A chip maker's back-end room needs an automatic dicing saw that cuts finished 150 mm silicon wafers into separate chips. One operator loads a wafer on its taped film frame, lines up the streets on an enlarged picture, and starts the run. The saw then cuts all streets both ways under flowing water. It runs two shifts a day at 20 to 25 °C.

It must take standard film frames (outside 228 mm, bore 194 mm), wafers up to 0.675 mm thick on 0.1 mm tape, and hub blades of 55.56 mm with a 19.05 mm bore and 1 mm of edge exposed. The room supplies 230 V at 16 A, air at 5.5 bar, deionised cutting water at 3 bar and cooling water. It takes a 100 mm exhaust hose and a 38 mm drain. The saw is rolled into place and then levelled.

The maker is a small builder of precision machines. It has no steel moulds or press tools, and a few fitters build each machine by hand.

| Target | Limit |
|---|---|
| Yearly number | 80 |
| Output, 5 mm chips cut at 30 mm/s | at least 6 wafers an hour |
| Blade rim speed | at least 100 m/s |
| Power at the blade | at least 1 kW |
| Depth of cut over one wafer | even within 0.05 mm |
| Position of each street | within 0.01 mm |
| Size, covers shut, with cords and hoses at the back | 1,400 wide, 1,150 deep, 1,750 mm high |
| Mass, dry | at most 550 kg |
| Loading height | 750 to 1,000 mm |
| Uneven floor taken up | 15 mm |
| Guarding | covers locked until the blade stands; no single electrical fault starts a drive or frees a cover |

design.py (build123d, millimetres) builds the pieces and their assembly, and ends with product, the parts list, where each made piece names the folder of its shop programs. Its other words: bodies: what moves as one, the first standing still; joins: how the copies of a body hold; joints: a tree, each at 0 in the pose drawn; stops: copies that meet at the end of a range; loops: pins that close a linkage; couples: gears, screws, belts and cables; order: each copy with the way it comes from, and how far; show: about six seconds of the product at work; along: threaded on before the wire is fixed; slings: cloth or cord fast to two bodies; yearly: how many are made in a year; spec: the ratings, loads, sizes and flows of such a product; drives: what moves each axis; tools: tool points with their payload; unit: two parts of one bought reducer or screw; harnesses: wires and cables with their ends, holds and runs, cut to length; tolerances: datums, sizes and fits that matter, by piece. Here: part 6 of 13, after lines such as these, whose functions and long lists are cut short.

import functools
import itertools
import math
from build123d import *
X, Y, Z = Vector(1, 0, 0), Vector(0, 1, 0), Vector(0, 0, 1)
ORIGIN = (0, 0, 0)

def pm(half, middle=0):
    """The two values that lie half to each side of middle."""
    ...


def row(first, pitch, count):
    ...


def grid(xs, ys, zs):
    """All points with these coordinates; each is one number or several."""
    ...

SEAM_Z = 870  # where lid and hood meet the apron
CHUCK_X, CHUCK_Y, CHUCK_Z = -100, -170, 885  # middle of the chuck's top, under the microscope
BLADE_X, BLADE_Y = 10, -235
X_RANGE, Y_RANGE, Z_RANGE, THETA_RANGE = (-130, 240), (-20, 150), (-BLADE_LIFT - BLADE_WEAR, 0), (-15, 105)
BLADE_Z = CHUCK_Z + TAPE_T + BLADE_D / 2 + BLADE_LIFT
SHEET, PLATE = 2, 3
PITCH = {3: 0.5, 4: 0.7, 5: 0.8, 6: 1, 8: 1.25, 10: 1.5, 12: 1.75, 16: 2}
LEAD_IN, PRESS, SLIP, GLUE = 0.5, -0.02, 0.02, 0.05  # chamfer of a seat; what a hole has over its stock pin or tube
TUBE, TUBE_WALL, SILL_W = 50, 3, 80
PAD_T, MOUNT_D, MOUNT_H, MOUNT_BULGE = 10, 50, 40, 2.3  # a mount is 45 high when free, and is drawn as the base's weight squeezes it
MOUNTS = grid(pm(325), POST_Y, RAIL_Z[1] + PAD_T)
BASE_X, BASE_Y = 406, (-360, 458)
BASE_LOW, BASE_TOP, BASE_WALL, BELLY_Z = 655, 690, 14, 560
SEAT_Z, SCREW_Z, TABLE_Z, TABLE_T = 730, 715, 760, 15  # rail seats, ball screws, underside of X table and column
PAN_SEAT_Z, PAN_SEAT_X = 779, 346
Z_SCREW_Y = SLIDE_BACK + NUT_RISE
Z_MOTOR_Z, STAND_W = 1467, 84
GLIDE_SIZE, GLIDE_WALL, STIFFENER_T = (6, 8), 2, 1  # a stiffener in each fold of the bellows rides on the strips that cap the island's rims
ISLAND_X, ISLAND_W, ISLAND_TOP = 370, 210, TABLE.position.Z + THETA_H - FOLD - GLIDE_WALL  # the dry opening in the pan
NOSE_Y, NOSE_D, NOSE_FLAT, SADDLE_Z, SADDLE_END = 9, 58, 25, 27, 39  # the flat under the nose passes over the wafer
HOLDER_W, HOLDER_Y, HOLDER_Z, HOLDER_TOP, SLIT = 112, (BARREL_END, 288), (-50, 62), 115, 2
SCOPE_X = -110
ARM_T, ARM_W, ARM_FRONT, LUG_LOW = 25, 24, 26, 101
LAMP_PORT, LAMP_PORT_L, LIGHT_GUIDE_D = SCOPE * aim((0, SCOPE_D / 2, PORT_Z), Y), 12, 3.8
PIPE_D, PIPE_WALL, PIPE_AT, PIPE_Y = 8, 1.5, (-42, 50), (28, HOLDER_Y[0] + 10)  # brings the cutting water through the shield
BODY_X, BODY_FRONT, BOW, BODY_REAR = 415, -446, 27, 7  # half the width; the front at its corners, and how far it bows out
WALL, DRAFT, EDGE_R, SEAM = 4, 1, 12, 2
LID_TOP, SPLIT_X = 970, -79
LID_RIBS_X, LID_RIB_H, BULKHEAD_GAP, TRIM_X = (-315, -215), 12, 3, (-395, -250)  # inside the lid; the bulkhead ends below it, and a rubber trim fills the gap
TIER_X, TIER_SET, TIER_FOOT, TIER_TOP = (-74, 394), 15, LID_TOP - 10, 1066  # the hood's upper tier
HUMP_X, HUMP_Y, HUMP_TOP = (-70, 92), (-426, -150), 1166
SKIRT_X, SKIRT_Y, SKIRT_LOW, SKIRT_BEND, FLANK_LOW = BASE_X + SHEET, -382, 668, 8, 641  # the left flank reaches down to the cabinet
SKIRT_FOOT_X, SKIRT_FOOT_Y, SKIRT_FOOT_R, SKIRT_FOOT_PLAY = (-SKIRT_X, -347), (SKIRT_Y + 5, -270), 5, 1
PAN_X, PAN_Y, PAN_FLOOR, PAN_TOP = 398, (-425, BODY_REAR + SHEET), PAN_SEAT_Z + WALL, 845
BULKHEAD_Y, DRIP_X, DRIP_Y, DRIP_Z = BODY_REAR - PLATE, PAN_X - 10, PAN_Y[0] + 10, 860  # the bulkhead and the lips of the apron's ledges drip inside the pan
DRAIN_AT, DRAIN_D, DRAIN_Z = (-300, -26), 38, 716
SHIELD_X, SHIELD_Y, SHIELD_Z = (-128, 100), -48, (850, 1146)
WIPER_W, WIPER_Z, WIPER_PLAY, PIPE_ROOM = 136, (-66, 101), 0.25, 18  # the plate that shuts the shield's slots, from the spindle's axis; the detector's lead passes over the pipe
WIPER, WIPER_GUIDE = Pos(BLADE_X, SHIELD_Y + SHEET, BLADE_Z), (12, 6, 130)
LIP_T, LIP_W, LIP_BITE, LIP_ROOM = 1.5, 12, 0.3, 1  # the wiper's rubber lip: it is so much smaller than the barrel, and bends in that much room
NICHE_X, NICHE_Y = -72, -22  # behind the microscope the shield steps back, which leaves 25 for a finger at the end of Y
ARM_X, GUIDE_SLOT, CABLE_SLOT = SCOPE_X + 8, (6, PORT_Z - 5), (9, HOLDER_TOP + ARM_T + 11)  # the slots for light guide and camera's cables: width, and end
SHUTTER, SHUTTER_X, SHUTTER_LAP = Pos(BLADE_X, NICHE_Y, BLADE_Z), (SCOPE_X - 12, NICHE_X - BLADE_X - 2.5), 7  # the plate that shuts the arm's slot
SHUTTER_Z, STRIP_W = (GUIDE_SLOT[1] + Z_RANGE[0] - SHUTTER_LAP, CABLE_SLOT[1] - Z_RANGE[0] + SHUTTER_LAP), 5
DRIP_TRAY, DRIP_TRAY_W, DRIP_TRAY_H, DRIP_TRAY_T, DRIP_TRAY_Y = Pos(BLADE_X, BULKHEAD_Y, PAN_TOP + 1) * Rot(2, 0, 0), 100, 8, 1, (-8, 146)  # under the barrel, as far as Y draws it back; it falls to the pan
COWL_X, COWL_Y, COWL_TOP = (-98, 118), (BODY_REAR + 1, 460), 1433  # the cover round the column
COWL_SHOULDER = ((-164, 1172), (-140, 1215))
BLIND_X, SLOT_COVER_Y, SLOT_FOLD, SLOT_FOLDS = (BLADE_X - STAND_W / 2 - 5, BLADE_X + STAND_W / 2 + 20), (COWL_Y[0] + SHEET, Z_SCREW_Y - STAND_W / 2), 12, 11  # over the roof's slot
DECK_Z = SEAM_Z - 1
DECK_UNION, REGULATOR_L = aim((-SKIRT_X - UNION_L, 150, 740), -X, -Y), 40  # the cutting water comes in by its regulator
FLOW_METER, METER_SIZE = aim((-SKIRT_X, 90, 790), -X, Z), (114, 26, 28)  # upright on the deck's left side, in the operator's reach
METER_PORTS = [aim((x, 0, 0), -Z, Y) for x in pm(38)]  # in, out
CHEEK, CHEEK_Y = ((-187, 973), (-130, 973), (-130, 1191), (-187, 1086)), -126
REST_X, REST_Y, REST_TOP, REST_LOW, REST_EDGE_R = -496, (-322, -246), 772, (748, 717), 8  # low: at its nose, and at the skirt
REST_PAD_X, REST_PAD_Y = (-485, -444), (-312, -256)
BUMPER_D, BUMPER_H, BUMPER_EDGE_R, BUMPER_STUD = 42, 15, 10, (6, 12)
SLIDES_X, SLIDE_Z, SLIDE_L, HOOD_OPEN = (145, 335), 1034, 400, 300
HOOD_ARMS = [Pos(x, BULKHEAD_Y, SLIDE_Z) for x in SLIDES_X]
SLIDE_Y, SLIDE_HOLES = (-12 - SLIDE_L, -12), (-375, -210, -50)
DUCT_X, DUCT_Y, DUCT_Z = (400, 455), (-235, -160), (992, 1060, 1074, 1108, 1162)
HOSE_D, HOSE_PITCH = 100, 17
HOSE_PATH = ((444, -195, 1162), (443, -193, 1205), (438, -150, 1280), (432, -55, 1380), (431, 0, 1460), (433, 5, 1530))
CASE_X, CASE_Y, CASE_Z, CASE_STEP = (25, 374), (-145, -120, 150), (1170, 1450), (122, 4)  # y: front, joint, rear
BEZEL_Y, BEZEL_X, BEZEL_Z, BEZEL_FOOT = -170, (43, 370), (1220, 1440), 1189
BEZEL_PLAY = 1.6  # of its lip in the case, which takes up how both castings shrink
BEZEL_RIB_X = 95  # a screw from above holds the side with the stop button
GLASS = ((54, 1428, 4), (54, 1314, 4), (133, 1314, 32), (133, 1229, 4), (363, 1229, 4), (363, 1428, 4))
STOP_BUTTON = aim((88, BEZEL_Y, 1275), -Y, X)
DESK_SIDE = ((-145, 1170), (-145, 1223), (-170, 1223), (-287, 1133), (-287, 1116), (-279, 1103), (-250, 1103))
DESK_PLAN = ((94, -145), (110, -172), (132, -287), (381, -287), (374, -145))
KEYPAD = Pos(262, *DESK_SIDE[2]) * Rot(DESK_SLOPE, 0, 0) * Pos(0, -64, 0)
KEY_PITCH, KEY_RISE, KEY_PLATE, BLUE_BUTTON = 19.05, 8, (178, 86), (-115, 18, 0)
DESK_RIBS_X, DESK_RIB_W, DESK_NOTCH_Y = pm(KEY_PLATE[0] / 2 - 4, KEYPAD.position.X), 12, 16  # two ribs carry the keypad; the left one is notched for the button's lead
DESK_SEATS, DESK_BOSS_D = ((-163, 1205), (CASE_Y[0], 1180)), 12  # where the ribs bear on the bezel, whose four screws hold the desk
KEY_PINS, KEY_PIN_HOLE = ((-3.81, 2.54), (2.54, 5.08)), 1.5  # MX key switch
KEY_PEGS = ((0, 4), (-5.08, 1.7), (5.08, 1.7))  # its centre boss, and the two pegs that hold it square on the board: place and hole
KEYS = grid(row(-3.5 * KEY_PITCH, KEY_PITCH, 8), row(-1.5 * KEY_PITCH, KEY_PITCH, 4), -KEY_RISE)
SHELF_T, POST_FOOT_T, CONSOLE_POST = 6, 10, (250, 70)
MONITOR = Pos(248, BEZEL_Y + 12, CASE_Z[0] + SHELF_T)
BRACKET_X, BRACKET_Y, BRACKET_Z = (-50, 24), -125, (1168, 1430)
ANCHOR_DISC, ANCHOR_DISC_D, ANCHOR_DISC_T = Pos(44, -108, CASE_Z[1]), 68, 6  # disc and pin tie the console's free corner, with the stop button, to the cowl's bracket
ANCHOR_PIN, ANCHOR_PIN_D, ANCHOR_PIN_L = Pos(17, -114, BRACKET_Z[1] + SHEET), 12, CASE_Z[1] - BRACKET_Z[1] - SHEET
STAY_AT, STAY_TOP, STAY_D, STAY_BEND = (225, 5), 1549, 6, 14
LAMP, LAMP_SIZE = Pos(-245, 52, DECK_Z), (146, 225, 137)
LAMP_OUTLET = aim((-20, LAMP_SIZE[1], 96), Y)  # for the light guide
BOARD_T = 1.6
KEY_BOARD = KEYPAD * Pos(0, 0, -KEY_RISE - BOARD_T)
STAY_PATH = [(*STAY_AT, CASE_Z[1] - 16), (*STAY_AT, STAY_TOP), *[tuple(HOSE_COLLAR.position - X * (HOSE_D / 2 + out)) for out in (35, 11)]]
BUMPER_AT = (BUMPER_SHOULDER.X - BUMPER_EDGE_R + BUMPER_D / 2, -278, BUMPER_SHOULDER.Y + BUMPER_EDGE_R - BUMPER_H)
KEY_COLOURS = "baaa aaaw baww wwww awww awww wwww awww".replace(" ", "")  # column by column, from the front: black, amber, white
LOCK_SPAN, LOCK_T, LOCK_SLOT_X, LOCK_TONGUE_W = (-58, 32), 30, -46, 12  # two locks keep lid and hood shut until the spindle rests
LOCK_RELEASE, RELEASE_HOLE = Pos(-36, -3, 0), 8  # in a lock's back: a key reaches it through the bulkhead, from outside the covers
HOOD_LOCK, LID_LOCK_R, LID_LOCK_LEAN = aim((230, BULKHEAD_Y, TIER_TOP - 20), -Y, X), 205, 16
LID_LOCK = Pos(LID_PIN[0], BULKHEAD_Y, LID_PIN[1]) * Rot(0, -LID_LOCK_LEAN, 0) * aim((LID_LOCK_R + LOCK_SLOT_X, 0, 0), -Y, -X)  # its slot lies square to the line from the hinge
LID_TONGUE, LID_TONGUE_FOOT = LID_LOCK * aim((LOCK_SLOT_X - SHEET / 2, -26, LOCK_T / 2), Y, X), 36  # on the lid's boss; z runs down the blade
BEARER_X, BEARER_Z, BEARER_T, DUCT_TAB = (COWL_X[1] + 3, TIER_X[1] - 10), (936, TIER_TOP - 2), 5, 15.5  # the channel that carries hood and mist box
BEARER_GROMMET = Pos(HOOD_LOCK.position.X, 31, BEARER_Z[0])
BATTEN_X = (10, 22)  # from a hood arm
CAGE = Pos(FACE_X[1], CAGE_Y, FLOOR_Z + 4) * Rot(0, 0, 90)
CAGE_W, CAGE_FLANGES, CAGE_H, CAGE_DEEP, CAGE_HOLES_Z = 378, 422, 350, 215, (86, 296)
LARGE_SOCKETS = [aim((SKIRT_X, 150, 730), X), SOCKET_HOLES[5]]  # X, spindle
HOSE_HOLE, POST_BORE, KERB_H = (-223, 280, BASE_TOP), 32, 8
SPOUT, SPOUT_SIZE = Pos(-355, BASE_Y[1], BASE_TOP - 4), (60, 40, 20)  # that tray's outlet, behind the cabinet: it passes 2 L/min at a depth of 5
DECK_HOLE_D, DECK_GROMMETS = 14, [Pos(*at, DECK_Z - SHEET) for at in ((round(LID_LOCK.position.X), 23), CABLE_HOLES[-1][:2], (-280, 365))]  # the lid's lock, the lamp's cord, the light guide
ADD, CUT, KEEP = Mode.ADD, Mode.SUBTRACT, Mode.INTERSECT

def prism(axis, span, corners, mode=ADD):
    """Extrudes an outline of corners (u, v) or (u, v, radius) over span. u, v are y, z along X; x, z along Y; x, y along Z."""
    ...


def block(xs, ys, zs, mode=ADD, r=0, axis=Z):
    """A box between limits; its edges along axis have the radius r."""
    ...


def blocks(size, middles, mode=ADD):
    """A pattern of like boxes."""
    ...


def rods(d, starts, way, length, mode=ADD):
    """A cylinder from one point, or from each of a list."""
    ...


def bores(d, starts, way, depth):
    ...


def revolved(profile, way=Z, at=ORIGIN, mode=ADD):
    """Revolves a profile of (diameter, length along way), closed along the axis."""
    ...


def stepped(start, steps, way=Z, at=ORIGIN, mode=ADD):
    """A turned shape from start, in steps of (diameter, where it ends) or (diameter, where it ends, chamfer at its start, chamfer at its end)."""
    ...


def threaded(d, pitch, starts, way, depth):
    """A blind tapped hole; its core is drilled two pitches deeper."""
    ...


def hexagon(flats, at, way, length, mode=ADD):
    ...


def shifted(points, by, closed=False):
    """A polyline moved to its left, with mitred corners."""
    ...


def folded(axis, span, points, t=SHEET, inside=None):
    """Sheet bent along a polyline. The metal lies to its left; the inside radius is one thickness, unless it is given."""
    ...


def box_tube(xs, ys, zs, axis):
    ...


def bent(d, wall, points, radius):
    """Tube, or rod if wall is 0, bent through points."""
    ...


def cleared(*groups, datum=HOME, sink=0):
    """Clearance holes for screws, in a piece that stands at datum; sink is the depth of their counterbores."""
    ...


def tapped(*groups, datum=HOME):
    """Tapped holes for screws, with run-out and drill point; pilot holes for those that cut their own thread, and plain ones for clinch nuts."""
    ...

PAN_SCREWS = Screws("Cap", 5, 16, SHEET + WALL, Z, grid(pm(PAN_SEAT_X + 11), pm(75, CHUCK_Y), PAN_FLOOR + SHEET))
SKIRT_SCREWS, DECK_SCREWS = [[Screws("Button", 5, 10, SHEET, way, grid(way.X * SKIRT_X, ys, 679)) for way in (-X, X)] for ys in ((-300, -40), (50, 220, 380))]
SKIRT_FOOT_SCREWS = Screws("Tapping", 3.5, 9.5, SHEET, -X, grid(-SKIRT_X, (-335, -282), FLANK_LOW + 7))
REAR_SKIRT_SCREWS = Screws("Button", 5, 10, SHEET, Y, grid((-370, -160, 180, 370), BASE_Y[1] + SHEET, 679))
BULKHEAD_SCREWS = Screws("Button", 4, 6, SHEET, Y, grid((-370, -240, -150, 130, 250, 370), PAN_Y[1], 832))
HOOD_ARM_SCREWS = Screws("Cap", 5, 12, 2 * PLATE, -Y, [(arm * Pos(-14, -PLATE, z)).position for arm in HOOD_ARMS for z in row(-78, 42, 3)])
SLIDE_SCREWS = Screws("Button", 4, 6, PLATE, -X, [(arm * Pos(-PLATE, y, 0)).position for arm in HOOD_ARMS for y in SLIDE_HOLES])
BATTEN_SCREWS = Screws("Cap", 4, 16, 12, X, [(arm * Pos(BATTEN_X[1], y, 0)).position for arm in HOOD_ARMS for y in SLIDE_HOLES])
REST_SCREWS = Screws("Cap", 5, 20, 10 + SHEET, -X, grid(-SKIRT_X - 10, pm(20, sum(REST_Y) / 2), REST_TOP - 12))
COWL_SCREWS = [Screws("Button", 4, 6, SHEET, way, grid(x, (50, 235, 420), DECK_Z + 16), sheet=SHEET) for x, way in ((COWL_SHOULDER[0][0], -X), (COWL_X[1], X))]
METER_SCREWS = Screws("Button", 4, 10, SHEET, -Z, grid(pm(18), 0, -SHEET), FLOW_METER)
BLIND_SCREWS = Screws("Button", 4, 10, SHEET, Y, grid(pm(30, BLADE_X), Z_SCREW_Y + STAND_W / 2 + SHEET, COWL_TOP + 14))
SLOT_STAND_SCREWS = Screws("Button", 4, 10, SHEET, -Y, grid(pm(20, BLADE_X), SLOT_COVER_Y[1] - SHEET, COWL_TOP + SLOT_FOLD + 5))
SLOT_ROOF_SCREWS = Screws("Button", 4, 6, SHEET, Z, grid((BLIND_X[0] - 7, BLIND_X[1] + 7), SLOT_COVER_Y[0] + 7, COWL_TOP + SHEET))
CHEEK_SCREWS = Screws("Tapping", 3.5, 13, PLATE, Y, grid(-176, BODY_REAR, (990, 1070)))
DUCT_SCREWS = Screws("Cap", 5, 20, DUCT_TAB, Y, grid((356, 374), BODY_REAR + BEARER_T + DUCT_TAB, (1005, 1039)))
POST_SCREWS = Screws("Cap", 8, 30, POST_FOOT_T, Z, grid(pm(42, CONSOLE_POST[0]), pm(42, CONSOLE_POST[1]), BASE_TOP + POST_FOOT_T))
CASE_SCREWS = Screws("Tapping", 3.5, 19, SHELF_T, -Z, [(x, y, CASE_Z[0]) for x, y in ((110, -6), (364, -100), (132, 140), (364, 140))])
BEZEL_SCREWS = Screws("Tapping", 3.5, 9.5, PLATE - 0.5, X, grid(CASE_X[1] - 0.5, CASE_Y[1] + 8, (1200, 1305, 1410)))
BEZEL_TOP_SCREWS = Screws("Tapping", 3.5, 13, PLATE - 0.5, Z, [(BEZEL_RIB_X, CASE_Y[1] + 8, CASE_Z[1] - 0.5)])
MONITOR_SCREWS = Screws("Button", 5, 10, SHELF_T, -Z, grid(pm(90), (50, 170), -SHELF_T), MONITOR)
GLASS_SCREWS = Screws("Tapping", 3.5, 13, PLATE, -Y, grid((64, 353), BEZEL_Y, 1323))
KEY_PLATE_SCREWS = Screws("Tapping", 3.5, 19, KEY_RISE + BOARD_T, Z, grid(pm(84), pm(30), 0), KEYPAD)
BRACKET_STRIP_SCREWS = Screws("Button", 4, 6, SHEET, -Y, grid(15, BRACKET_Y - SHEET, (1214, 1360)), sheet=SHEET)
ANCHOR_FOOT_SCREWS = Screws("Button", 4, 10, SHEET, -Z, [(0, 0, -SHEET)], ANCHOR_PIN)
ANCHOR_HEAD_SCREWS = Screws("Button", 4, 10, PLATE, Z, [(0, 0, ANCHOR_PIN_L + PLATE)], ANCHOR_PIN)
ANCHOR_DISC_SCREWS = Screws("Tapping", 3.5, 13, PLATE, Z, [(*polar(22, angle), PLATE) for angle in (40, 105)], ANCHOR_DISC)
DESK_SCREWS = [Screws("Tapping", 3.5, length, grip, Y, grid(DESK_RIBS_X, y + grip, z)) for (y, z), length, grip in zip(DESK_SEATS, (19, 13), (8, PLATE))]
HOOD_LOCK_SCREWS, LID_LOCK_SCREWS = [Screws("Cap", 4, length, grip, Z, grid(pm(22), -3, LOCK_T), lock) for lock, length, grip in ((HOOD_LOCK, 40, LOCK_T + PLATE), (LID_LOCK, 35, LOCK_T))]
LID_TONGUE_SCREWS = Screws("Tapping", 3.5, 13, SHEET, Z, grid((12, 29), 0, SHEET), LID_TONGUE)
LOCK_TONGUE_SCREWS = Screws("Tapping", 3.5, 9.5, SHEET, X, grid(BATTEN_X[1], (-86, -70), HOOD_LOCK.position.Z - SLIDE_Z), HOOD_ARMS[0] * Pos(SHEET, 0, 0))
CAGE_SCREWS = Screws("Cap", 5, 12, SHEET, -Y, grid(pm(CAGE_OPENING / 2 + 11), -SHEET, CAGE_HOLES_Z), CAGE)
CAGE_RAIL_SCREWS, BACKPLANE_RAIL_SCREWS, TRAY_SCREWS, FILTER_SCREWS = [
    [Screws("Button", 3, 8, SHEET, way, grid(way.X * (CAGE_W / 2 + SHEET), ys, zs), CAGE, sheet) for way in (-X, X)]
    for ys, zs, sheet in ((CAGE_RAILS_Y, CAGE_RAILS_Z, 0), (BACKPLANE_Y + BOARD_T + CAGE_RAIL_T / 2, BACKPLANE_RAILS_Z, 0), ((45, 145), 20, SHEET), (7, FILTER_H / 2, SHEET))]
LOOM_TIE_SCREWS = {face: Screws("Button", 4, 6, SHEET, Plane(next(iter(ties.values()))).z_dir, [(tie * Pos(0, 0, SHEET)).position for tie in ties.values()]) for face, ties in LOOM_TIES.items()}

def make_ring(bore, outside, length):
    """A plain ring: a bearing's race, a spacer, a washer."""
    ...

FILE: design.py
def make_hood_arm():
    with BuildPart() as arm:
        folded(Z, (-90, 22), [(0, SLIDE_Y[0]), (0, 0), (-26, 0)], PLATE)
        prism(X, pm(5), [(SLIDE_Y[0], -18), (SLIDE_Y[0], -90), (-24, -90), (-80, -42, 40)], CUT)
        cleared(HOOD_ARM_SCREWS, SLIDE_SCREWS, datum=HOOD_ARMS[0])
    return arm.part


def runner_section(play, mode):
    prism(Y, SLIDE_Y, [(3.5 - play, -11 - play), (6, -14 - play), (10, -11 - play), (10, 11 + play), (6, 14 + play), (3.5 - play, 11 + play)], mode)


def make_slide_rail():
    with BuildPart() as rail:
        block((0, 9), SLIDE_Y, pm(17.5), r=2, axis=Y)
        runner_section(0.05, CUT)
        bores(4, grid(0, SLIDE_HOLES, 0), X, 4)
    return rail.part


def make_slide_runner():
    with BuildPart() as runner:
        runner_section(0, ADD)
        bores(4, grid(10, SLIDE_HOLES, 0), -X, 5)
    return runner.part


def make_hood_batten():
    with BuildPart() as batten:
        block(BATTEN_X, SLIDE_Y, (-12, TIER_TOP - WALL - SLIDE_Z))
        cleared(BATTEN_SCREWS, datum=HOOD_ARMS[0])
        bores(2.8, [place.position for place in LOCK_TONGUE_SCREWS.seen_from(HOOD_ARMS[0])], -X, BATTEN_X[1])
    return batten.part


def make_skirt():
    with BuildPart() as skirt:
        folded(Z, (SKIRT_LOW, PAN_SEAT_Z), [(-SKIRT_X, BODY_REAR), (-SKIRT_X, SKIRT_Y), (SKIRT_X, SKIRT_Y), (SKIRT_X, BODY_REAR)], inside=SKIRT_BEND)
        block((-SKIRT_X, -BASE_X), (BASE_Y[0], BODY_REAR), (FLANK_LOW, BASE_TOP), r=3, axis=X)
        block(pm(5, SKIRT_X), pm(42, CHUCK_Y), (600, SCREW_Z + 42), CUT, r=6, axis=X)  # round the X motor
        cleared(*SKIRT_SCREWS, REST_SCREWS, SKIRT_FOOT_SCREWS)
        tapped(LOOM_TIE_SCREWS["skirt"])
    return skirt.part


def make_skirt_foot():
    """A hollow block under the skirt's left corner, set back from its front. It closes the flank's end, and hides the rubber mount."""
    (left, right), (front, rear), play = SKIRT_FOOT_X, SKIRT_FOOT_Y, SKIRT_FOOT_PLAY
    mount_room = MOUNT_D + 2 * MOUNT_BULGE + 6 * play
    with BuildPart() as core:
        block((-BASE_X + WALL, right - WALL), (front + WALL, rear - WALL), (FLANK_LOW + WALL, SKIRT_LOW), r=2)
        bores(mount_room + 2 * WALL, MOUNTS[0], Z, 2 * MOUNT_H)
        blocks((24, 10, 40), [place.position for place in SKIRT_FOOT_SCREWS.places], CUT)  # bosses
    with BuildPart() as foot:
        block(SKIRT_FOOT_X, SKIRT_FOOT_Y, (FLANK_LOW, SKIRT_LOW - play))
        fillet([edge for edge in foot.edges() if edge.center().Z < BASE_LOW and edge.center().Y < rear - play], SKIRT_FOOT_R)
        add(core.part, mode=CUT)
        bores(mount_room, MOUNTS[0], Z, 2 * MOUNT_H)
        block(SKIRT_FOOT_X, (BASE_Y[0] - play, rear), (BASE_LOW - play, SKIRT_LOW), CUT)  # it runs on under the base
        block((left, -BASE_X), (BASE_Y[0] - play, rear), (FLANK_LOW, SKIRT_LOW), CUT)  # and behind the flank
        tapped(SKIRT_FOOT_SCREWS)
    return foot.part


def make_lid_rest():
    """A tapered arm with a round nose; the bumper stands on a raised pad."""
    with BuildPart() as rest:
        prism(Y, REST_Y, [(-SKIRT_X, REST_TOP), (REST_X, REST_TOP, REST_EDGE_R + 1), (REST_X, REST_LOW[0], 18), (-SKIRT_X, REST_LOW[1])])
        fillet([edge for edge in rest.edges().filter_by(Plane.XZ) if edge.center().X < -SKIRT_X - 1], REST_EDGE_R)
        block(REST_PAD_X, REST_PAD_Y, (REST_TOP - REST_EDGE_R, BUMPER_AT[2]), r=2)
        threaded(BUMPER_STUD[0], PITCH[BUMPER_STUD[0]], BUMPER_AT, -Z, BUMPER_STUD[1] + 2)
        cleared(REST_SCREWS, sink=90)
    return rest.part


def make_lid_bumper():
    with BuildPart() as bumper:
        stepped(-BUMPER_STUD[1], [(BUMPER_STUD[0], 0), (BUMPER_D, BUMPER_H)])
        fillet(bumper.edges().filter_by(GeomType.CIRCLE).sort_by(Axis.Z)[-1], BUMPER_EDGE_R)
    return bumper.part


def make_pan():
    with BuildPart() as pan:
        folded(X, pm(PAN_X - SHEET), [(PAN_Y[0], PAN_TOP), (PAN_Y[0], PAN_FLOOR), (PAN_Y[1], PAN_FLOOR), (PAN_Y[1], PAN_TOP)])
        block(pm(PAN_SEAT_X), pm(ISLAND_W / 2 - 2, CHUCK_Y), pm(5, PAN_FLOOR), CUT, r=5)
        bores(DRAIN_D + 0.2, (*DRAIN_AT, PAN_FLOOR), Z, SHEET)
        cleared(PAN_SCREWS, BULKHEAD_SCREWS)
    return pan.part


def make_pan_end():
    with BuildPart() as end:
        prism(X, pm(SHEET / 2), [(PAN_Y[0], PAN_TOP), (PAN_Y[0], PAN_FLOOR, 2 * SHEET), (PAN_Y[1], PAN_FLOOR, 2 * SHEET), (PAN_Y[1], PAN_TOP)])
    return end.part


def make_island_rim():
    with BuildPart() as rim:
        block(pm(ISLAND_X), pm(SHEET / 2), (PAN_FLOOR + SHEET, ISLAND_TOP))
    return rim.part


def make_glide_strip():
    (wide, high), top = GLIDE_SIZE, ISLAND_TOP + GLIDE_WALL
    with BuildPart() as strip:
        block(pm(ISLAND_X - 2), pm(wide / 2), (top - high, top), r=1, axis=X)
        block(pm(ISLAND_X), pm(SHEET / 2), (top - high, ISLAND_TOP), CUT)
    return strip.part


def make_drain_spigot():
    return make_ring(DRAIN_D - 3, DRAIN_D, 24)


def make_drain_hose():
    with BuildPart() as hose:
        bent(DRAIN_D + 6, 3, [(*DRAIN_AT, PAN_SEAT_Z - 1), (*DRAIN_AT, DRAIN_Z), (DRAIN_AT[0], COWL_Y[1] + 30, DRAIN_Z)], 44)
    return hose.part

def make_bulkhead():
    """The rear wall of the wet room. Its foot stands inside the pan."""
    side, lid, tier = BODY_X - 10, LID_TOP - WALL - BULKHEAD_GAP, TIER_TOP - WALL - BULKHEAD_GAP
    foot = [(PAN_X - 2 * PLATE, PAN_FLOOR + 8), (PAN_X - 2 * PLATE, PAN_TOP), (side, SEAM_Z)]
    with BuildPart() as wall:
        prism(Y, (BULKHEAD_Y, BODY_REAR), [*[(-x, z) for x, z in foot[::-1]], *foot, (side, lid, 8), (TIER_X[1] - 10, lid), (TIER_X[1] - 10, tier, 6), (SHIELD_X[1], tier),
                                           (SHIELD_X[1], SHIELD_Z[1]), (-154, SHIELD_Z[1]), CHEEK[3], (CHEEK[3][0], lid), (-side, lid, 8)])
        block((SHIELD_X[0] + 8, SHIELD_X[1] - 8), pm(20), (PAN_TOP + 8, SHIELD_Z[1] - 30), CUT, r=8, axis=Y)
        block(pm(DRIP_TRAY_W / 2 + 0.2, BLADE_X), pm(20), (DRIP_TRAY.position.Z, SEAM_Z), CUT, r=2, axis=Y)
        cleared(CHEEK_SCREWS, HOOD_ARM_SCREWS, HOOD_LOCK_SCREWS)
        bores(6, [LID_LOCK.position, HOOD_LOCK.position], Y, PLATE)
        bores(RELEASE_HOLE, [(lock * LOCK_RELEASE).position for lock in (LID_LOCK, HOOD_LOCK)], Y, PLATE)
        tapped(BULKHEAD_SCREWS, LID_LOCK_SCREWS)
    return wall.part


def make_shield():
    (left, right), rear = SHIELD_X, BULKHEAD_Y
    with BuildPart() as shield:
        folded(Z, SHIELD_Z, [(left, rear), (left, NICHE_Y), (NICHE_X, NICHE_Y), (NICHE_X, SHIELD_Y), (right, SHIELD_Y), (right, rear)])
        block(pm(NOSE_D / 2 + 3, BLADE_X), pm(5, SHIELD_Y), (BLADE_Z + Z_RANGE[0] - 32, BLADE_Z + 46), CUT, r=20, axis=Y)
        block(pm(ARM_W / 2 + 1.5, BLADE_X + ARM_X), pm(5, NICHE_Y), (BLADE_Z + HOLDER_TOP + Z_RANGE[0] - 3, BLADE_Z + HOLDER_TOP + ARM_T + 3), CUT, r=3, axis=Y)
        block(pm(CABLE_SLOT[0] / 2 + 1, BLADE_X + SCOPE_X), pm(5, NICHE_Y), (BLADE_Z + GUIDE_SLOT[1] + Z_RANGE[0] - 2, BLADE_Z + CABLE_SLOT[1] + 2), CUT, r=4, axis=Y)
        block(pm(PIPE_D / 2 + 3, BLADE_X + PIPE_AT[0]), pm(5, SHIELD_Y), (BLADE_Z + PIPE_AT[1] + Z_RANGE[0] - 8, BLADE_Z + PIPE_AT[1] + PIPE_ROOM), CUT, r=5, axis=Y)
    return shield.part


def barrel_section(grow):
    """The spindle's barrel, seen from the front, and larger by so much all round."""
    with BuildSketch(mode=Mode.PRIVATE) as section:
        Circle(NOSE_D / 2 + grow)
        with Locations((0, -NOSE_FLAT - grow)):
            Rectangle(2 * NOSE_D, NOSE_D, align=(Align.CENTER, Align.MAX), mode=CUT)
    return section.sketch


def make_wiper_plate():
    """It rides up and down on the spindle, which slides through it, and shuts the slots that face the blade."""
    with BuildPart() as plate:
        with BuildSketch(Plane.XZ.offset(-WIPER_PLAY)):
            with Locations((0, sum(WIPER_Z) / 2)):
                RectangleRounded(WIPER_W, WIPER_Z[1] - WIPER_Z[0], 4)
            add(barrel_section(LIP_ROOM), mode=CUT)
        extrude(amount=-PLATE)
        block(pm(PIPE_D / 2 + 2, PIPE_AT[0]), pm(5), (PIPE_AT[1] - PIPE_D / 2 - 1, PIPE_AT[1] + PIPE_ROOM), CUT, r=5, axis=Y)
    return plate.part


def make_wiper_lip():
    """Bonded to the wiper plate's back. It grips the barrel all round, and strips the water off it."""
    with BuildPart() as lip:
        with BuildSketch(Plane.XZ.offset(-WIPER_PLAY - PLATE)):
            add(barrel_section(LIP_W))
            add(barrel_section(-LIP_BITE), mode=CUT)
        extrude(amount=-LIP_T)
    return lip.part


def make_shutter():
    """It rides up and down on the microscope's arm, and covers the shield's slot over all of Z."""
    with BuildPart() as shutter:
        block(SHUTTER_X, (-WIPER_PLAY - PLATE, -WIPER_PLAY), SHUTTER_Z, r=4, axis=Y)
        block(pm(ARM_W / 2 + WIPER_PLAY, ARM_X), pm(5), (HOLDER_TOP - WIPER_PLAY, HOLDER_TOP + ARM_T + WIPER_PLAY), CUT)
        for wide, end in (GUIDE_SLOT, CABLE_SLOT):
            block(pm(wide / 2, SCOPE_X), pm(5), sorted((end, HOLDER_TOP + ARM_T / 2)), CUT, r=2, axis=Y)
    return shutter.part


def make_shutter_strip():
    """Welded to the niche's side, before the shutter's right edge."""
    with BuildPart() as strip:
        Box(STRIP_W, STRIP_W, WIPER_GUIDE[2])
    return strip.part


def make_drip_tray():
    left, right = pm(DRIP_TRAY_W / 2)
    with BuildPart() as tray:
        folded(Y, DRIP_TRAY_Y, [(left, DRIP_TRAY_H), (left, 0), (right, 0), (right, DRIP_TRAY_H)], DRIP_TRAY_T)
    return tray.part


def make_wiper_guide():
    """The plate's edge runs in its rebate."""
    wide, thick, length = WIPER_GUIDE
    with BuildPart() as guide:
        block((-wide / 3, 2 * wide / 3), (0, thick), pm(length / 2))
        block((-wide, 0), (0, PLATE + 2 * WIPER_PLAY), pm(length / 2), CUT)
    return guide.part


def make_shield_roof():
    left, right = SHIELD_X
    with BuildPart() as roof:
        prism(Z, (SHIELD_Z[1], SHIELD_Z[1] + SHEET), [(left, BODY_REAR, 4), (left, NICHE_Y, 4), (NICHE_X, NICHE_Y, 2), (NICHE_X, SHIELD_Y, 4), (right, SHIELD_Y, 4), (right, BODY_REAR, 4)])
    return roof.part


def make_visor():
    left, right = HUMP_X[0] + 14, HUMP_X[1] - 14
    with BuildPart() as visor:
        folded(Y, (HUMP_Y[1] - 12, SHIELD_Y), [(right, TIER_TOP - 6), (right, SHIELD_Z[1]), (left, SHIELD_Z[1]), (left, TIER_TOP - 6)])
    return visor.part


def make_guard_lock():
    """Its lead leaves at the origin; a tongue enters its head from the front, along z, or from the side, along y."""
    head, slot = LOCK_SPAN[0] + 26, LOCK_TONGUE_W / 2 + 1
    with BuildPart() as lock:
        block((head, LOCK_SPAN[1]), pm(LOCK_T / 2, -3), (0, LOCK_T), r=3)
        block((LOCK_SPAN[0], head + 1), pm(11), (0, LOCK_T), r=2)
        block(pm(SHEET, LOCK_SLOT_X), pm(slot), (4, LOCK_T), CUT)
        chamfer(lock.faces().sort_by(Axis.Z)[-1].inner_wires().edges(), 1.5)
        block(pm(SHEET, LOCK_SLOT_X), (-LOCK_T, 0), pm(slot, LOCK_T / 2), CUT)
        cleared(HOOD_LOCK_SCREWS, datum=HOOD_LOCK)
        hexagon(3, LOCK_RELEASE.position, Z, 4, CUT)  # a key frees it when the power is off
    return lock.part


def make_lock_tongue():
    foot, blade = SLIDES_X[0] + BATTEN_X[1] - HOOD_LOCK.position.X, LOCK_SLOT_X - SHEET / 2
    with BuildPart() as tongue:
        folded(Y, pm(LOCK_TONGUE_W / 2), [(foot, 94), (foot, 58), (blade, 44), (blade, 7)])
        chamfer(tongue.edges().filter_by(Axis.X).group_by(Axis.Z)[0], 2)
        block(pm(SHEET, LOCK_SLOT_X), pm(3), (12, 19), CUT, r=1, axis=X)  # the bolt drops in here
        cleared(LOCK_TONGUE_SCREWS, datum=HOOD_LOCK)
    return tongue.part


def make_lid_tongue():
    with BuildPart() as tongue:
        folded(Y, pm(LOCK_TONGUE_W / 2), [(0, 32), (0, 0), (LID_TONGUE_FOOT, 0)])
        chamfer(tongue.edges().filter_by(Axis.X).group_by(Axis.Z)[-1], 2)
        block(pm(SHEET), pm(3), (20, 27), CUT, r=1, axis=X)  # the bolt drops in here
        cleared(LID_TONGUE_SCREWS, datum=LID_TONGUE)
    return tongue.part


def deck(points, *groups):
    with BuildPart() as sheet:
        folded(Y, (COWL_Y[0] + SHEET + 1, BASE_Y[1] - 1), points)
        cleared(groups[0])
        tapped(*groups[1:])
    return sheet.part


def make_left_deck():
    inner = COWL_SHOULDER[0][0] + 2 * SHEET
    with BuildPart() as sheet:
        add(deck([(-BASE_X, FLANK_LOW), (-BASE_X, DECK_Z - SHEET), (inner, DECK_Z - SHEET), (inner, DECK_Z + 26)], DECK_SCREWS[0], COWL_SCREWS[0]))
        bores(14.5, DECK_UNION.position, X, 30)
        bores(20, [(FLOW_METER * place).position for place in METER_PORTS], X, SHEET)
        cleared(METER_SCREWS)
        bores(DECK_HOLE_D, [place.position for place in DECK_GROMMETS], Z, SHEET)
    return sheet.part


def make_right_deck():
    inner = COWL_X[1] - 2 * SHEET
    with BuildPart() as sheet:
        add(deck([(inner, DECK_Z + 26), (inner, DECK_Z - SHEET), (BASE_X, DECK_Z - SHEET), (BASE_X, SKIRT_LOW)], DECK_SCREWS[1], COWL_SCREWS[1]))
        block(pm(TUBE / 2 + 3, CONSOLE_POST[0]), (-20, CONSOLE_POST[1] + TUBE / 2 + 3), pm(5, DECK_Z), CUT, r=6)
        bores(20.5, LARGE_SOCKETS[0].position, -X, SHEET)
    return sheet.part


def make_rear_skirt():
    with BuildPart() as skirt:
        block(pm(SKIRT_X), (BASE_Y[1], COWL_Y[1]), (SKIRT_LOW, DECK_Z), r=4, axis=Y)
        bores(DRAIN_D + 6.5, (DRAIN_AT[0], BASE_Y[1], DRAIN_Z), Y, SHEET)
        block(pm(SPOUT_SIZE[0] / 2 + 0.1, SPOUT.position.X), pm(5, BASE_Y[1]), pm(SPOUT_SIZE[2] / 2 + 0.1, SPOUT.position.Z + SPOUT_SIZE[2] / 2), CUT, r=2 * TUBE_WALL, axis=Y)
        cleared(REAR_SKIRT_SCREWS)
    return skirt.part


def make_deck_spout():
    wide, length, high = SPOUT_SIZE
    with BuildPart() as spout:
        box_tube(pm(wide / 2), (0, length), (0, high), Y)
    return spout.part


def cowl_flank():
    return [(COWL_X[0], COWL_TOP - SHEET), (COWL_X[0], COWL_SHOULDER[1][1]), *COWL_SHOULDER[::-1], (COWL_SHOULDER[0][0], DECK_Z + SHEET)]


def cowl_outline(ys):
    prism(Y, ys, [*cowl_flank(), (COWL_X[1], DECK_Z + SHEET), (COWL_X[1], COWL_TOP - SHEET)])


def make_cowl_left():
    with BuildPart() as side:
        folded(Y, (COWL_Y[0] + SHEET, COWL_Y[1] - SHEET), cowl_flank())
        cleared(COWL_SCREWS[0])
    return side.part


def make_cowl_right():
    with BuildPart() as side:
        block((COWL_X[1] - SHEET, COWL_X[1]), (COWL_Y[0] + SHEET, COWL_Y[1] - SHEET), (DECK_Z + SHEET, COWL_TOP - SHEET))
        cleared(COWL_SCREWS[1])
    return side.part


def make_cowl_front():
    with BuildPart() as front:
        cowl_outline((COWL_Y[0], COWL_Y[0] + SHEET))
        block((SHIELD_X[0] + 6, SHIELD_X[1] - 6), pm(20), (800, SHIELD_Z[1] - 28), CUT, r=8, axis=Y)
        prism(Y, pm(20), [(-98, 1150, 2), (-56, 1150, 2), (-56, 1160, 2), (-98, 1193, 2)], CUT)  # warm air leaves here
    return front.part


def make_cowl_back():
    with BuildPart() as back:
        cowl_outline((COWL_Y[1] - SHEET, COWL_Y[1]))
    return back.part


def make_cowl_roof():
    with BuildPart() as roof:
        block(COWL_X, COWL_Y, (COWL_TOP - SHEET, COWL_TOP), r=2)
        block((BLADE_X - STAND_W / 2 - 3, BLADE_X + STAND_W / 2 + 18), (Z_SCREW_Y + Y_RANGE[0] - STAND_W / 2 - 5, Z_SCREW_Y + Y_RANGE[1] + STAND_W / 2 + 5), pm(5, COWL_TOP), CUT, r=5)
        tapped(SLOT_ROOF_SCREWS)
    return roof.part


def make_slot_blind():
    start = Z_SCREW_Y + STAND_W / 2
    with BuildPart() as blind:
        folded(X, BLIND_X, [(start, COWL_TOP + 22), (start, COWL_TOP + 2), (start + Y_RANGE[1] - Y_RANGE[0], COWL_TOP + 2)])
        cleared(BLIND_SCREWS)
    return blind.part


def make_slot_bellows():
    """It keeps fingers out of the slot in front of the Z motor's stand."""
    (front, rear), top = SLOT_COVER_Y, COWL_TOP + SLOT_FOLD
    pleats = [(y, top - (SLOT_FOLD - 2) * (k % 2)) for k, y in enumerate(row(front + SHEET, (rear - front - 2 * SHEET) / (2 * SLOT_FOLDS), 2 * SLOT_FOLDS + 1))]
    with BuildPart() as bellows:
        prism(X, BLIND_X, [*pleats, *[(y, z - 2) for y, z in pleats[::-1]]])
        block((BLIND_X[0] - 1, BLIND_X[1] + 1), (front, front + SHEET), (COWL_TOP, top))
        block(BLIND_X, (rear - SHEET, rear), (COWL_TOP + 1, top + 10))
        blocks((13, 14, SHEET), [place.position - Z * SHEET / 2 for place in SLOT_ROOF_SCREWS.places])
        cleared(SLOT_STAND_SCREWS, SLOT_ROOF_SCREWS)
    return bellows.part


def make_cheek():
    with BuildPart() as cheek:
        prism(Y, (CHEEK_Y, BULKHEAD_Y), [(*corner, r) for corner, r in zip(CHEEK, (0, 0, 2, 10))])
        prism(Y, (CHEEK_Y + PLATE, BULKHEAD_Y), shifted(CHEEK, PLATE, True), CUT)
        rods(20, [place.position - Y * PLATE for place in CHEEK_SCREWS.places], -Y, BULKHEAD_Y - CHEEK_Y - PLATE)
        tapped(CHEEK_SCREWS)
    return cheek.part


def make_lamp_box():
    """Its feet stand on z = 0, its front on y = 0."""
    wide, deep, high = LAMP_SIZE
    with BuildPart() as box:
        block(pm(wide / 2), (0, deep), (8, high), r=4, axis=Y)
        rods(16, grid(pm(wide / 2 - 18), (20, deep - 20), 0), Z, 8)
        blocks((7, 85, 4), grid((*row(-56, 16, 3), *row(24, 16, 3)), 105, high), CUT)
        stepped(0, [(28, 5), (12, LAMP_PORT_L, 0, LEAD_IN)], Y, LAMP_OUTLET.position)
        bores(3.2, LAMP_OUTLET.position, Y, LAMP_PORT_L)
    return box.part


def make_lamp_front():
    wide, _, high = LAMP_SIZE
    with BuildPart() as front:
        block(pm(wide / 2 - 2), (-2, 0), (10, high - 2), r=3, axis=Y)
        stepped(2, [(14, 6), (9, 16)], -Y, (8, 0, 102))
        stepped(2, [(28, 6), (22, 20)], -Y, (30, 0, 50))
    return front.part


def make_lamp_knob():
    with BuildPart() as knob:
        stepped(2, [(27, 8), (21, 18, 0, 1)], -Y, (-37, 0, 106))
    return knob.part


def make_lamp_handle():
    with BuildPart() as handle:
        block(pm(9, -8), (85, 185), pm(36, LAMP_SIZE[2]), r=10, axis=X)
        block(pm(9, -8), (95, 175), pm(27, LAMP_SIZE[2]), CUT, r=4, axis=X)
        block(pm(30), (0, 200), (0, LAMP_SIZE[2]), CUT)
    return handle.part


def make_mist_box():
    """Meets the opening in the hood's side; its arm reaches round the hood's rear edge into the bearer."""
    inner, seat, (low, top, collar) = TIER_X[1] + 1, BODY_REAR + BEARER_T, DUCT_Z[:3]
    section = [(inner, low), (DUCT_X[1] - 6, low), (DUCT_X[1], low + 28), (DUCT_X[1], top), (inner, top)]
    with BuildPart() as box:
        prism(Y, DUCT_Y, section)
        block((DUCT_X[0] + 1, DUCT_X[1] - 1), (DUCT_Y[0] + 1, DUCT_Y[1] - 1), (top, collar), r=2)
        prism(Z, (low, top - 8), [(inner, DUCT_Y[1]), (inner + 12, DUCT_Y[1]), (inner + 24, seat + DUCT_TAB, 10), (346, seat + DUCT_TAB), (346, seat), (inner, seat, 4)])
        block((inner, DUCT_X[1] - 9), (DUCT_Y[0] + 4, DUCT_Y[1] - 4), (low + 4, top - 4), CUT)
        block((DUCT_X[0] + 4, DUCT_X[1] - 4), (DUCT_Y[0] + 4, DUCT_Y[1] - 4), (low + 26, collar), CUT)
        cleared(DUCT_SCREWS)
    return box.part


def make_hose_adapter():
    collar, neck, mouth = DUCT_Z[2:]
    with BuildPart() as adapter:
        for inset, mode in ((0, ADD), (4, CUT)):
            with BuildSketch(Plane.XY.offset(neck)) as duct:
                with Locations((sum(DUCT_X) / 2, sum(DUCT_Y) / 2)):
                    RectangleRounded(DUCT_X[1] - DUCT_X[0] - 2 * inset, DUCT_Y[1] - DUCT_Y[0] - 2 * inset, 5 - inset)
            with BuildSketch(Plane.XY.offset(mouth)):
                with Locations(HOSE_PATH[0][:2]):
                    RectangleRounded(HOSE_D - 2 * inset, HOSE_D - 2 * inset, HOSE_D / 2 - inset - 0.1)
            spigot = adapter.pending_faces[-1]
            loft(mode=mode)
            extrude(duct.sketch, amount=collar - neck, mode=mode)
            extrude(spigot, amount=36, mode=mode)
    return adapter.part


def make_exhaust_hose():
    """Wire-wound hose: a plain cuff on the adapter, then a rib at each pitch."""
    start = Vector(HOSE_PATH[0])
    path = Edge.make_spline([start + Z * 38, *[Vector(point) for point in HOSE_PATH[2:]]], tangents=[Z, Z])
    count = 2 * round(path.length / HOSE_PITCH)
    planes = [Plane(path @ (k / count), X - (path % (k / count)) * (path % (k / count)).X, path % (k / count)) for k in range(count + 1)]
    with BuildPart() as hose:
        for wall, mode in ((1.5, ADD), (0.1, CUT)):
            rings = [Wire.make_circle(HOSE_D / 2 + wall + 3.5 * (k % 2), plane) for k, plane in enumerate(planes)]
            add(Solid.make_loft([Wire.make_circle(HOSE_D / 2 + wall, Plane(start)), *rings], ruled=True), mode=mode, clean=False)
    return hose.part


def make_hose_clip():
    with BuildPart() as clip:
        add(make_ring(HOSE_D + 3, HOSE_D + 5, 12))
        stepped(-12, [(10, 10), (8, 17)], -Y, (HOSE_D / 2 + 7, 0, 6))
    return clip.part


def make_hose_collar():
    with BuildPart() as collar:
        rods(HOSE_D + 14, (0, 0, -11), Z, 22)
        blocks((18, 12, 16), grid(pm(HOSE_D / 2 + 12), 0, 0))
        for at in grid(pm(HOSE_D / 2 + 15), -6, 0):  # the heads of its screws
            hexagon(10, at, -Y, 4)
        bores(HOSE_D + 10, (0, 0, -11), Z, 22)
        bores(6, (-HOSE_D / 2 - 21, 0, 0), X, 12)
    return collar.part


def make_hose_stay():
    with BuildPart() as stay:
        bent(STAY_D, 0, STAY_PATH, STAY_BEND)
    return stay.part


# ======== Console
def make_console_post():
    with BuildPart() as post:
        box_tube(pm(TUBE / 2), pm(TUBE / 2), (0, CASE_Z[0] - BASE_TOP - POST_FOOT_T), Z)
    return post.part


def make_post_foot():
    with BuildPart() as foot:
        block(pm(55, CONSOLE_POST[0]), pm(55, CONSOLE_POST[1]), (BASE_TOP, BASE_TOP + POST_FOOT_T), r=8)
        bores(POST_BORE, (*CONSOLE_POST, BASE_TOP), Z, POST_FOOT_T)
        cleared(POST_SCREWS)
    return foot.part


def make_hood_bearer():
    """Its flanges are welded to the post. The hood's arms and lock are screwed to its web through the bulkhead."""
    post, (low, top) = CONSOLE_POST[1] - TUBE / 2, BEARER_Z
    with BuildPart() as bearer:
        folded(X, BEARER_X, [(post, top), (BODY_REAR, top), (BODY_REAR, low), (post, low)], BEARER_T)
        bores(8, HOOD_LOCK.position, Y, PLATE + BEARER_T)
        bores(RELEASE_HOLE, (HOOD_LOCK * LOCK_RELEASE).position, Y, PLATE + BEARER_T)
        bores(DECK_HOLE_D, BEARER_GROMMET.position, Z, BEARER_T)
        tapped(HOOD_ARM_SCREWS, HOOD_LOCK_SCREWS, DUCT_SCREWS)
    return bearer.part


def case_plan(inset):
    (left, right), (_, front, rear), (x, y) = CASE_X, CASE_Y, CASE_STEP
    corners = shifted([(left, front - inset), (right, front - inset), (right, rear), (x, rear), (x, y), (left, y)], inset, True)
    return [(*corner, r) for corner, r in zip(corners, (0, 0, 9 - inset, 9 - inset, 2 + inset, 9 - inset))]


def make_console_shelf():
    with BuildPart() as shelf:
        prism(Z, (CASE_Z[0], CASE_Z[0] + SHELF_T), case_plan(0))
        bores(POST_BORE, (*CONSOLE_POST, CASE_Z[0]), Z, SHELF_T)  # cables go down the post
        cleared(CASE_SCREWS, MONITOR_SCREWS)
        tapped(LOOM_TIE_SCREWS["shelf"])
    return shelf.part


def make_monitor_case():
    low, top = CASE_Z[0] + SHELF_T, CASE_Z[1]
    with BuildPart() as case:
        prism(Z, (low, top), case_plan(0))
        prism(Z, (low, top - PLATE), case_plan(PLATE), CUT)
        rods(16, [place.position + Z * SHELF_T for place in CASE_SCREWS.places], Z, 14)
        rods(10, [place.position - Z * PLATE for place in ANCHOR_DISC_SCREWS.places], -Z, 14)
        stepped(-19, [(16, 0), (14, 4, 0, 1)], Z, (*STAY_AT, top))
        bores(6.1, STAY_PATH[0], Z, 20)
        blocks((60, 10, 4), grid(row(180, 70, 3), CASE_Y[2], row(1340, 12, 6)), CUT)  # vents
        tapped(CASE_SCREWS, ANCHOR_DISC_SCREWS)
        cleared(BEZEL_SCREWS, BEZEL_TOP_SCREWS, sink=0.5)
    return case.part


def bezel_form(inset, rear):
    (left, right), (low, top) = CASE_X, CASE_Z
    with BuildPart() as form:
        for y, (x0, x1), (z0, z1) in ((CASE_Y[0] + inset, (BEZEL_X[0] - 6, right - 1), (BEZEL_FOOT, top - 4)), (BEZEL_Y + 2 * inset, BEZEL_X, BEZEL_Z)):
            with BuildSketch(Plane.XZ.offset(-y)):
                with Locations(((x0 + x1) / 2, (z0 + z1) / 2)):
                    RectangleRounded(x1 - x0 - 2 * inset, z1 - z0 - 2 * inset, 8 - inset)
        loft()
        fillet(form.faces().sort_by(Axis.Y)[0].edges(), 3.5 - inset)
        block((left + inset, right - inset), (CASE_Y[0] + inset, rear), (low + inset, top - inset), r=4 - inset, axis=Y)
    return form.part


def make_bezel():
    joint = CASE_Y[1]
    opening = [(*corner, max(r[2] - 2, 2)) for corner, r in zip(shifted(GLASS, 5, True), GLASS)]
    with BuildPart() as core:
        add(bezel_form(PLATE, joint + 14))
        block((CASE_X[0] + 8, CASE_X[1] - 10), (BEZEL_Y, joint + 14), (CASE_Z[0], CASE_Z[1] - 7), KEEP)
        block(pm(5, BEZEL_RIB_X), (BEZEL_Y, joint + 14), (CASE_Z[1] - 16, CASE_Z[1]), CUT)
    with BuildPart() as bezel:
        add(bezel_form(0, joint))
        block((CASE_X[0] + PLATE + BEZEL_PLAY, CASE_X[1] - PLATE), (joint, joint + 14), (CASE_Z[0] + 22, CASE_Z[1] - PLATE))  # the lip that enters the case
        add(core.part, mode=CUT)
        prism(Y, (BEZEL_Y, BEZEL_Y + PLATE), GLASS, CUT)
        prism(Y, (BEZEL_Y, BEZEL_Y + 7), opening, CUT)
        for across, length in ((13, 8), (8, 10.5)):  # bosses for the glass, stepped to clear the tube
            rods(across, [place.position + Y * PLATE for place in GLASS_SCREWS.places], Y, length)
        rods(DESK_BOSS_D, grid(DESK_RIBS_X, *DESK_SEATS[0]), Y, DESK_SCREWS[0].grip + WALL)
        cleared(*DESK_SCREWS, sink=20)
        bores(22.3, STOP_BUTTON.position, Y, 10)
        bores(16, (KEYPAD.position.X, BEZEL_Y, 1200), Y, 30)  # for the keypad's cable
        tapped(GLASS_SCREWS, BEZEL_SCREWS, BEZEL_TOP_SCREWS)
    return bezel.part


def make_screen_glass():
    with BuildPart() as glass:
        prism(Y, (BEZEL_Y, BEZEL_Y + PLATE), [(*corner, r[2]) for corner, r in zip(shifted(GLASS, 0.4, True), GLASS)])
        cleared(GLASS_SCREWS)
    return glass.part


def make_monitor():
    """Open-frame tube monitor: the screen looks to -y, the chassis stands on z = 0."""
    middle = 152
    with BuildPart() as monitor:
        for y, size in ((0, (200, 170, 20)), (55, (208, 178, 24)), (160, (60, 60, 25))):
            with BuildSketch(Plane.XZ.offset(-y)):
                with Locations((0, middle)):
                    RectangleRounded(*size)
        loft(ruled=True)
        stepped(160, [(56, 195), (22, 255), (40, 265)], Y, (0, 0, middle))
        block(pm(100), (40, 200), (0, 28))
        blocks((4, 30, middle - 40), grid(pm(96), 56, middle / 2 - 10))
        bores(5, [place.position + Z * SHELF_T for place in MONITOR_SCREWS.seen_from(MONITOR)], Z, 6)
    return monitor.part

def desk_form(inset):
    with BuildPart() as form:
        prism(X, (0, 500), shifted([(CASE_Y[1], DESK_SIDE[0][1]), (CASE_Y[1], DESK_SIDE[1][1]), *DESK_SIDE[2:], DESK_SIDE[0]], inset, True))
        prism(Z, (1000, 1300), shifted([(DESK_PLAN[0][0], CASE_Y[0] + 30), *DESK_PLAN, (DESK_PLAN[-1][0], CASE_Y[0] + 30)], inset, True), KEEP)
        if not inset:
            fillet([edge for edge in form.edges() if edge.center().Y < BEZEL_Y - 10], 5)
    return form.part


def make_key_desk():
    wide, deep = KEY_PLATE
    with BuildPart() as core:
        add(desk_form(WALL))
        block((CASE_X[1] - WALL, 500), pm(500), (1000, 1300), CUT)
        for x in DESK_RIBS_X:
            block(pm(DESK_RIB_W / 2, x), pm(500), (1000, 1300), CUT)
    with BuildPart() as desk:
        add(desk_form(0))
        add([core.part, bezel_form(0, 0)], mode=CUT)
        block((0, 500), (CASE_Y[0], 0), (1000, 1300), CUT)
        for x, y, z in grid(DESK_RIBS_X, *DESK_SEATS[0]):  # the seats of the bezel's bosses
            block(pm(DESK_RIB_W / 2, x), (y, 0), pm(DESK_BOSS_D / 2 + 1, z), CUT)
        with Locations(KEYPAD):
            Box(wide + 0.4, deep + 0.4, 2 * KEY_PLATE_SCREWS.grip, mode=CUT)
            blocks((2 * DESK_RIB_W, 16, 84), [(DESK_RIBS_X[0] - KEYPAD.position.X, DESK_NOTCH_Y, 0)], CUT)
            with Locations(BLUE_BUTTON):
                Cylinder(8.1, 12, mode=CUT)
        tapped(KEY_PLATE_SCREWS, *DESK_SCREWS)
    return desk.part


def make_key_plate():
    with BuildPart() as plate:
        block(pm(KEY_PLATE[0] / 2), pm(KEY_PLATE[1] / 2), (-SHEET, 0), r=1)
        block(pm(4 * KEY_PITCH + 0.3), pm(2 * KEY_PITCH + 0.3), (-SHEET, 0), CUT, r=1)
        cleared(KEY_PLATE_SCREWS, datum=KEYPAD)
    return plate.part


def make_key_board():
    with BuildPart() as board:
        block(pm(KEY_PLATE[0] / 2), pm(KEY_PLATE[1] / 2), (0, BOARD_T), r=1)
        cleared(KEY_PLATE_SCREWS, datum=KEY_BOARD)
        bores(KEY_PIN_HOLE, [(x + dx, y + dy, 0) for x, y, _ in KEYS for dx, dy in KEY_PINS], Z, BOARD_T)
        for dx, hole in KEY_PEGS:
            bores(hole, [(x + dx, y, 0) for x, y, _ in KEYS], Z, BOARD_T)
    return board.part


def make_key():
    with BuildPart() as key:
        block(pm(7), pm(7), (0, 8))
        with BuildSketch(Plane.XY.offset(8)):
            RectangleRounded(18, 18, 3)
        extrude(amount=10, taper=12)
        rods(1, [(*at, 0) for at in KEY_PINS], -Z, 3.3)
        for x, hole in KEY_PEGS:
            rods(hole - 0.1, (x, 0, 0), -Z, 2.8)
    return key.part


def make_button_body():
    with BuildPart() as body:
        block(pm(12), pm(9.5), (0, 9), r=1)
        stepped(-22, [(15, -WALL - 3), (16, 0)])
    return body.part


def make_button_cap():
    with BuildPart() as cap:
        block(pm(10), pm(7.5), (9, 12), r=1)
    return cap.part


def make_stop_body():
    with BuildPart() as body:
        stepped(-44, [(21, -16), (22, 0), (29.5, 11)])
        block(pm(9), (-30, 0), (0, 7), r=2)  # the lug for a padlock
        bores(4, (-9, -25, 3.5), X, 18)
        bores(16.1, (0, 0, 11), -Z, 11)
    return body.part


def make_stop_head():
    with BuildPart() as head:
        revolved([(16, 5), (16, 17), (36, 17), (42, 22), (42, 30), (38, 33), (20, 35)])
    return head.part


def make_console_bracket():
    (left, right) = BRACKET_X
    with BuildPart() as bracket:
        folded(Z, BRACKET_Z, [(left, COWL_Y[0]), (left, BRACKET_Y), (right, BRACKET_Y)])
        tapped(BRACKET_STRIP_SCREWS)
    return bracket.part


def make_bracket_top():
    with BuildPart() as top:
        block(BRACKET_X, (BRACKET_Y, COWL_Y[0]), (BRACKET_Z[1], BRACKET_Z[1] + SHEET), r=2)
        cleared(ANCHOR_FOOT_SCREWS)
    return top.part


def make_bracket_strip():
    with BuildPart() as strip:
        block((8, BRACKET_X[1]), (BRACKET_Y - SHEET, BRACKET_Y), BRACKET_Z, r=1, axis=Y)
        cleared(BRACKET_STRIP_SCREWS)
    return strip.part


def make_anchor_pin():
    """It stands on the bracket, and carries the anchor disc; a screw enters each end."""
    with BuildPart() as pin:
        stepped(0, [(ANCHOR_PIN_D, ANCHOR_PIN_L, LEAD_IN, LEAD_IN)])
        bores(ANCHOR_HEAD_SCREWS.d, ORIGIN, Z, ANCHOR_PIN_L)
    return pin.part


def make_anchor_disc():
    """Screwed to the monitor case and to the pin, it keeps the console from twisting on its post when the stop button is struck."""
    with BuildPart() as disc:
        stepped(0, [(ANCHOR_DISC_D, ANCHOR_DISC_T, 0, 1.5)])
        cleared(ANCHOR_HEAD_SCREWS, ANCHOR_DISC_SCREWS, datum=ANCHOR_DISC, sink=ANCHOR_DISC_T)
    return disc.part


def keys(colour):
    return [KEYPAD * Pos(at) for at, its in zip(KEYS, KEY_COLOURS) if its == colour]


# ======== Card cage
def cage_side():
    """The right-hand side, with its flange."""
    with BuildPart() as side:
        folded(Z, (0, CAGE_H), [(CAGE_W / 2, CAGE_DEEP), (CAGE_W / 2, -SHEET), (CAGE_FLANGES / 2, -SHEET)])
        cleared(CAGE_SCREWS, CAGE_RAIL_SCREWS[1], BACKPLANE_RAIL_SCREWS[1], TRAY_SCREWS[1], FILTER_SCREWS[1], datum=CAGE)
    return side.part


def make_cage_right_side():
    return cage_side()


def make_cage_left_side():
    with BuildPart() as side:
        add(cage_side())
        mirror(about=Plane.YZ, mode=Mode.REPLACE)
    return side.part
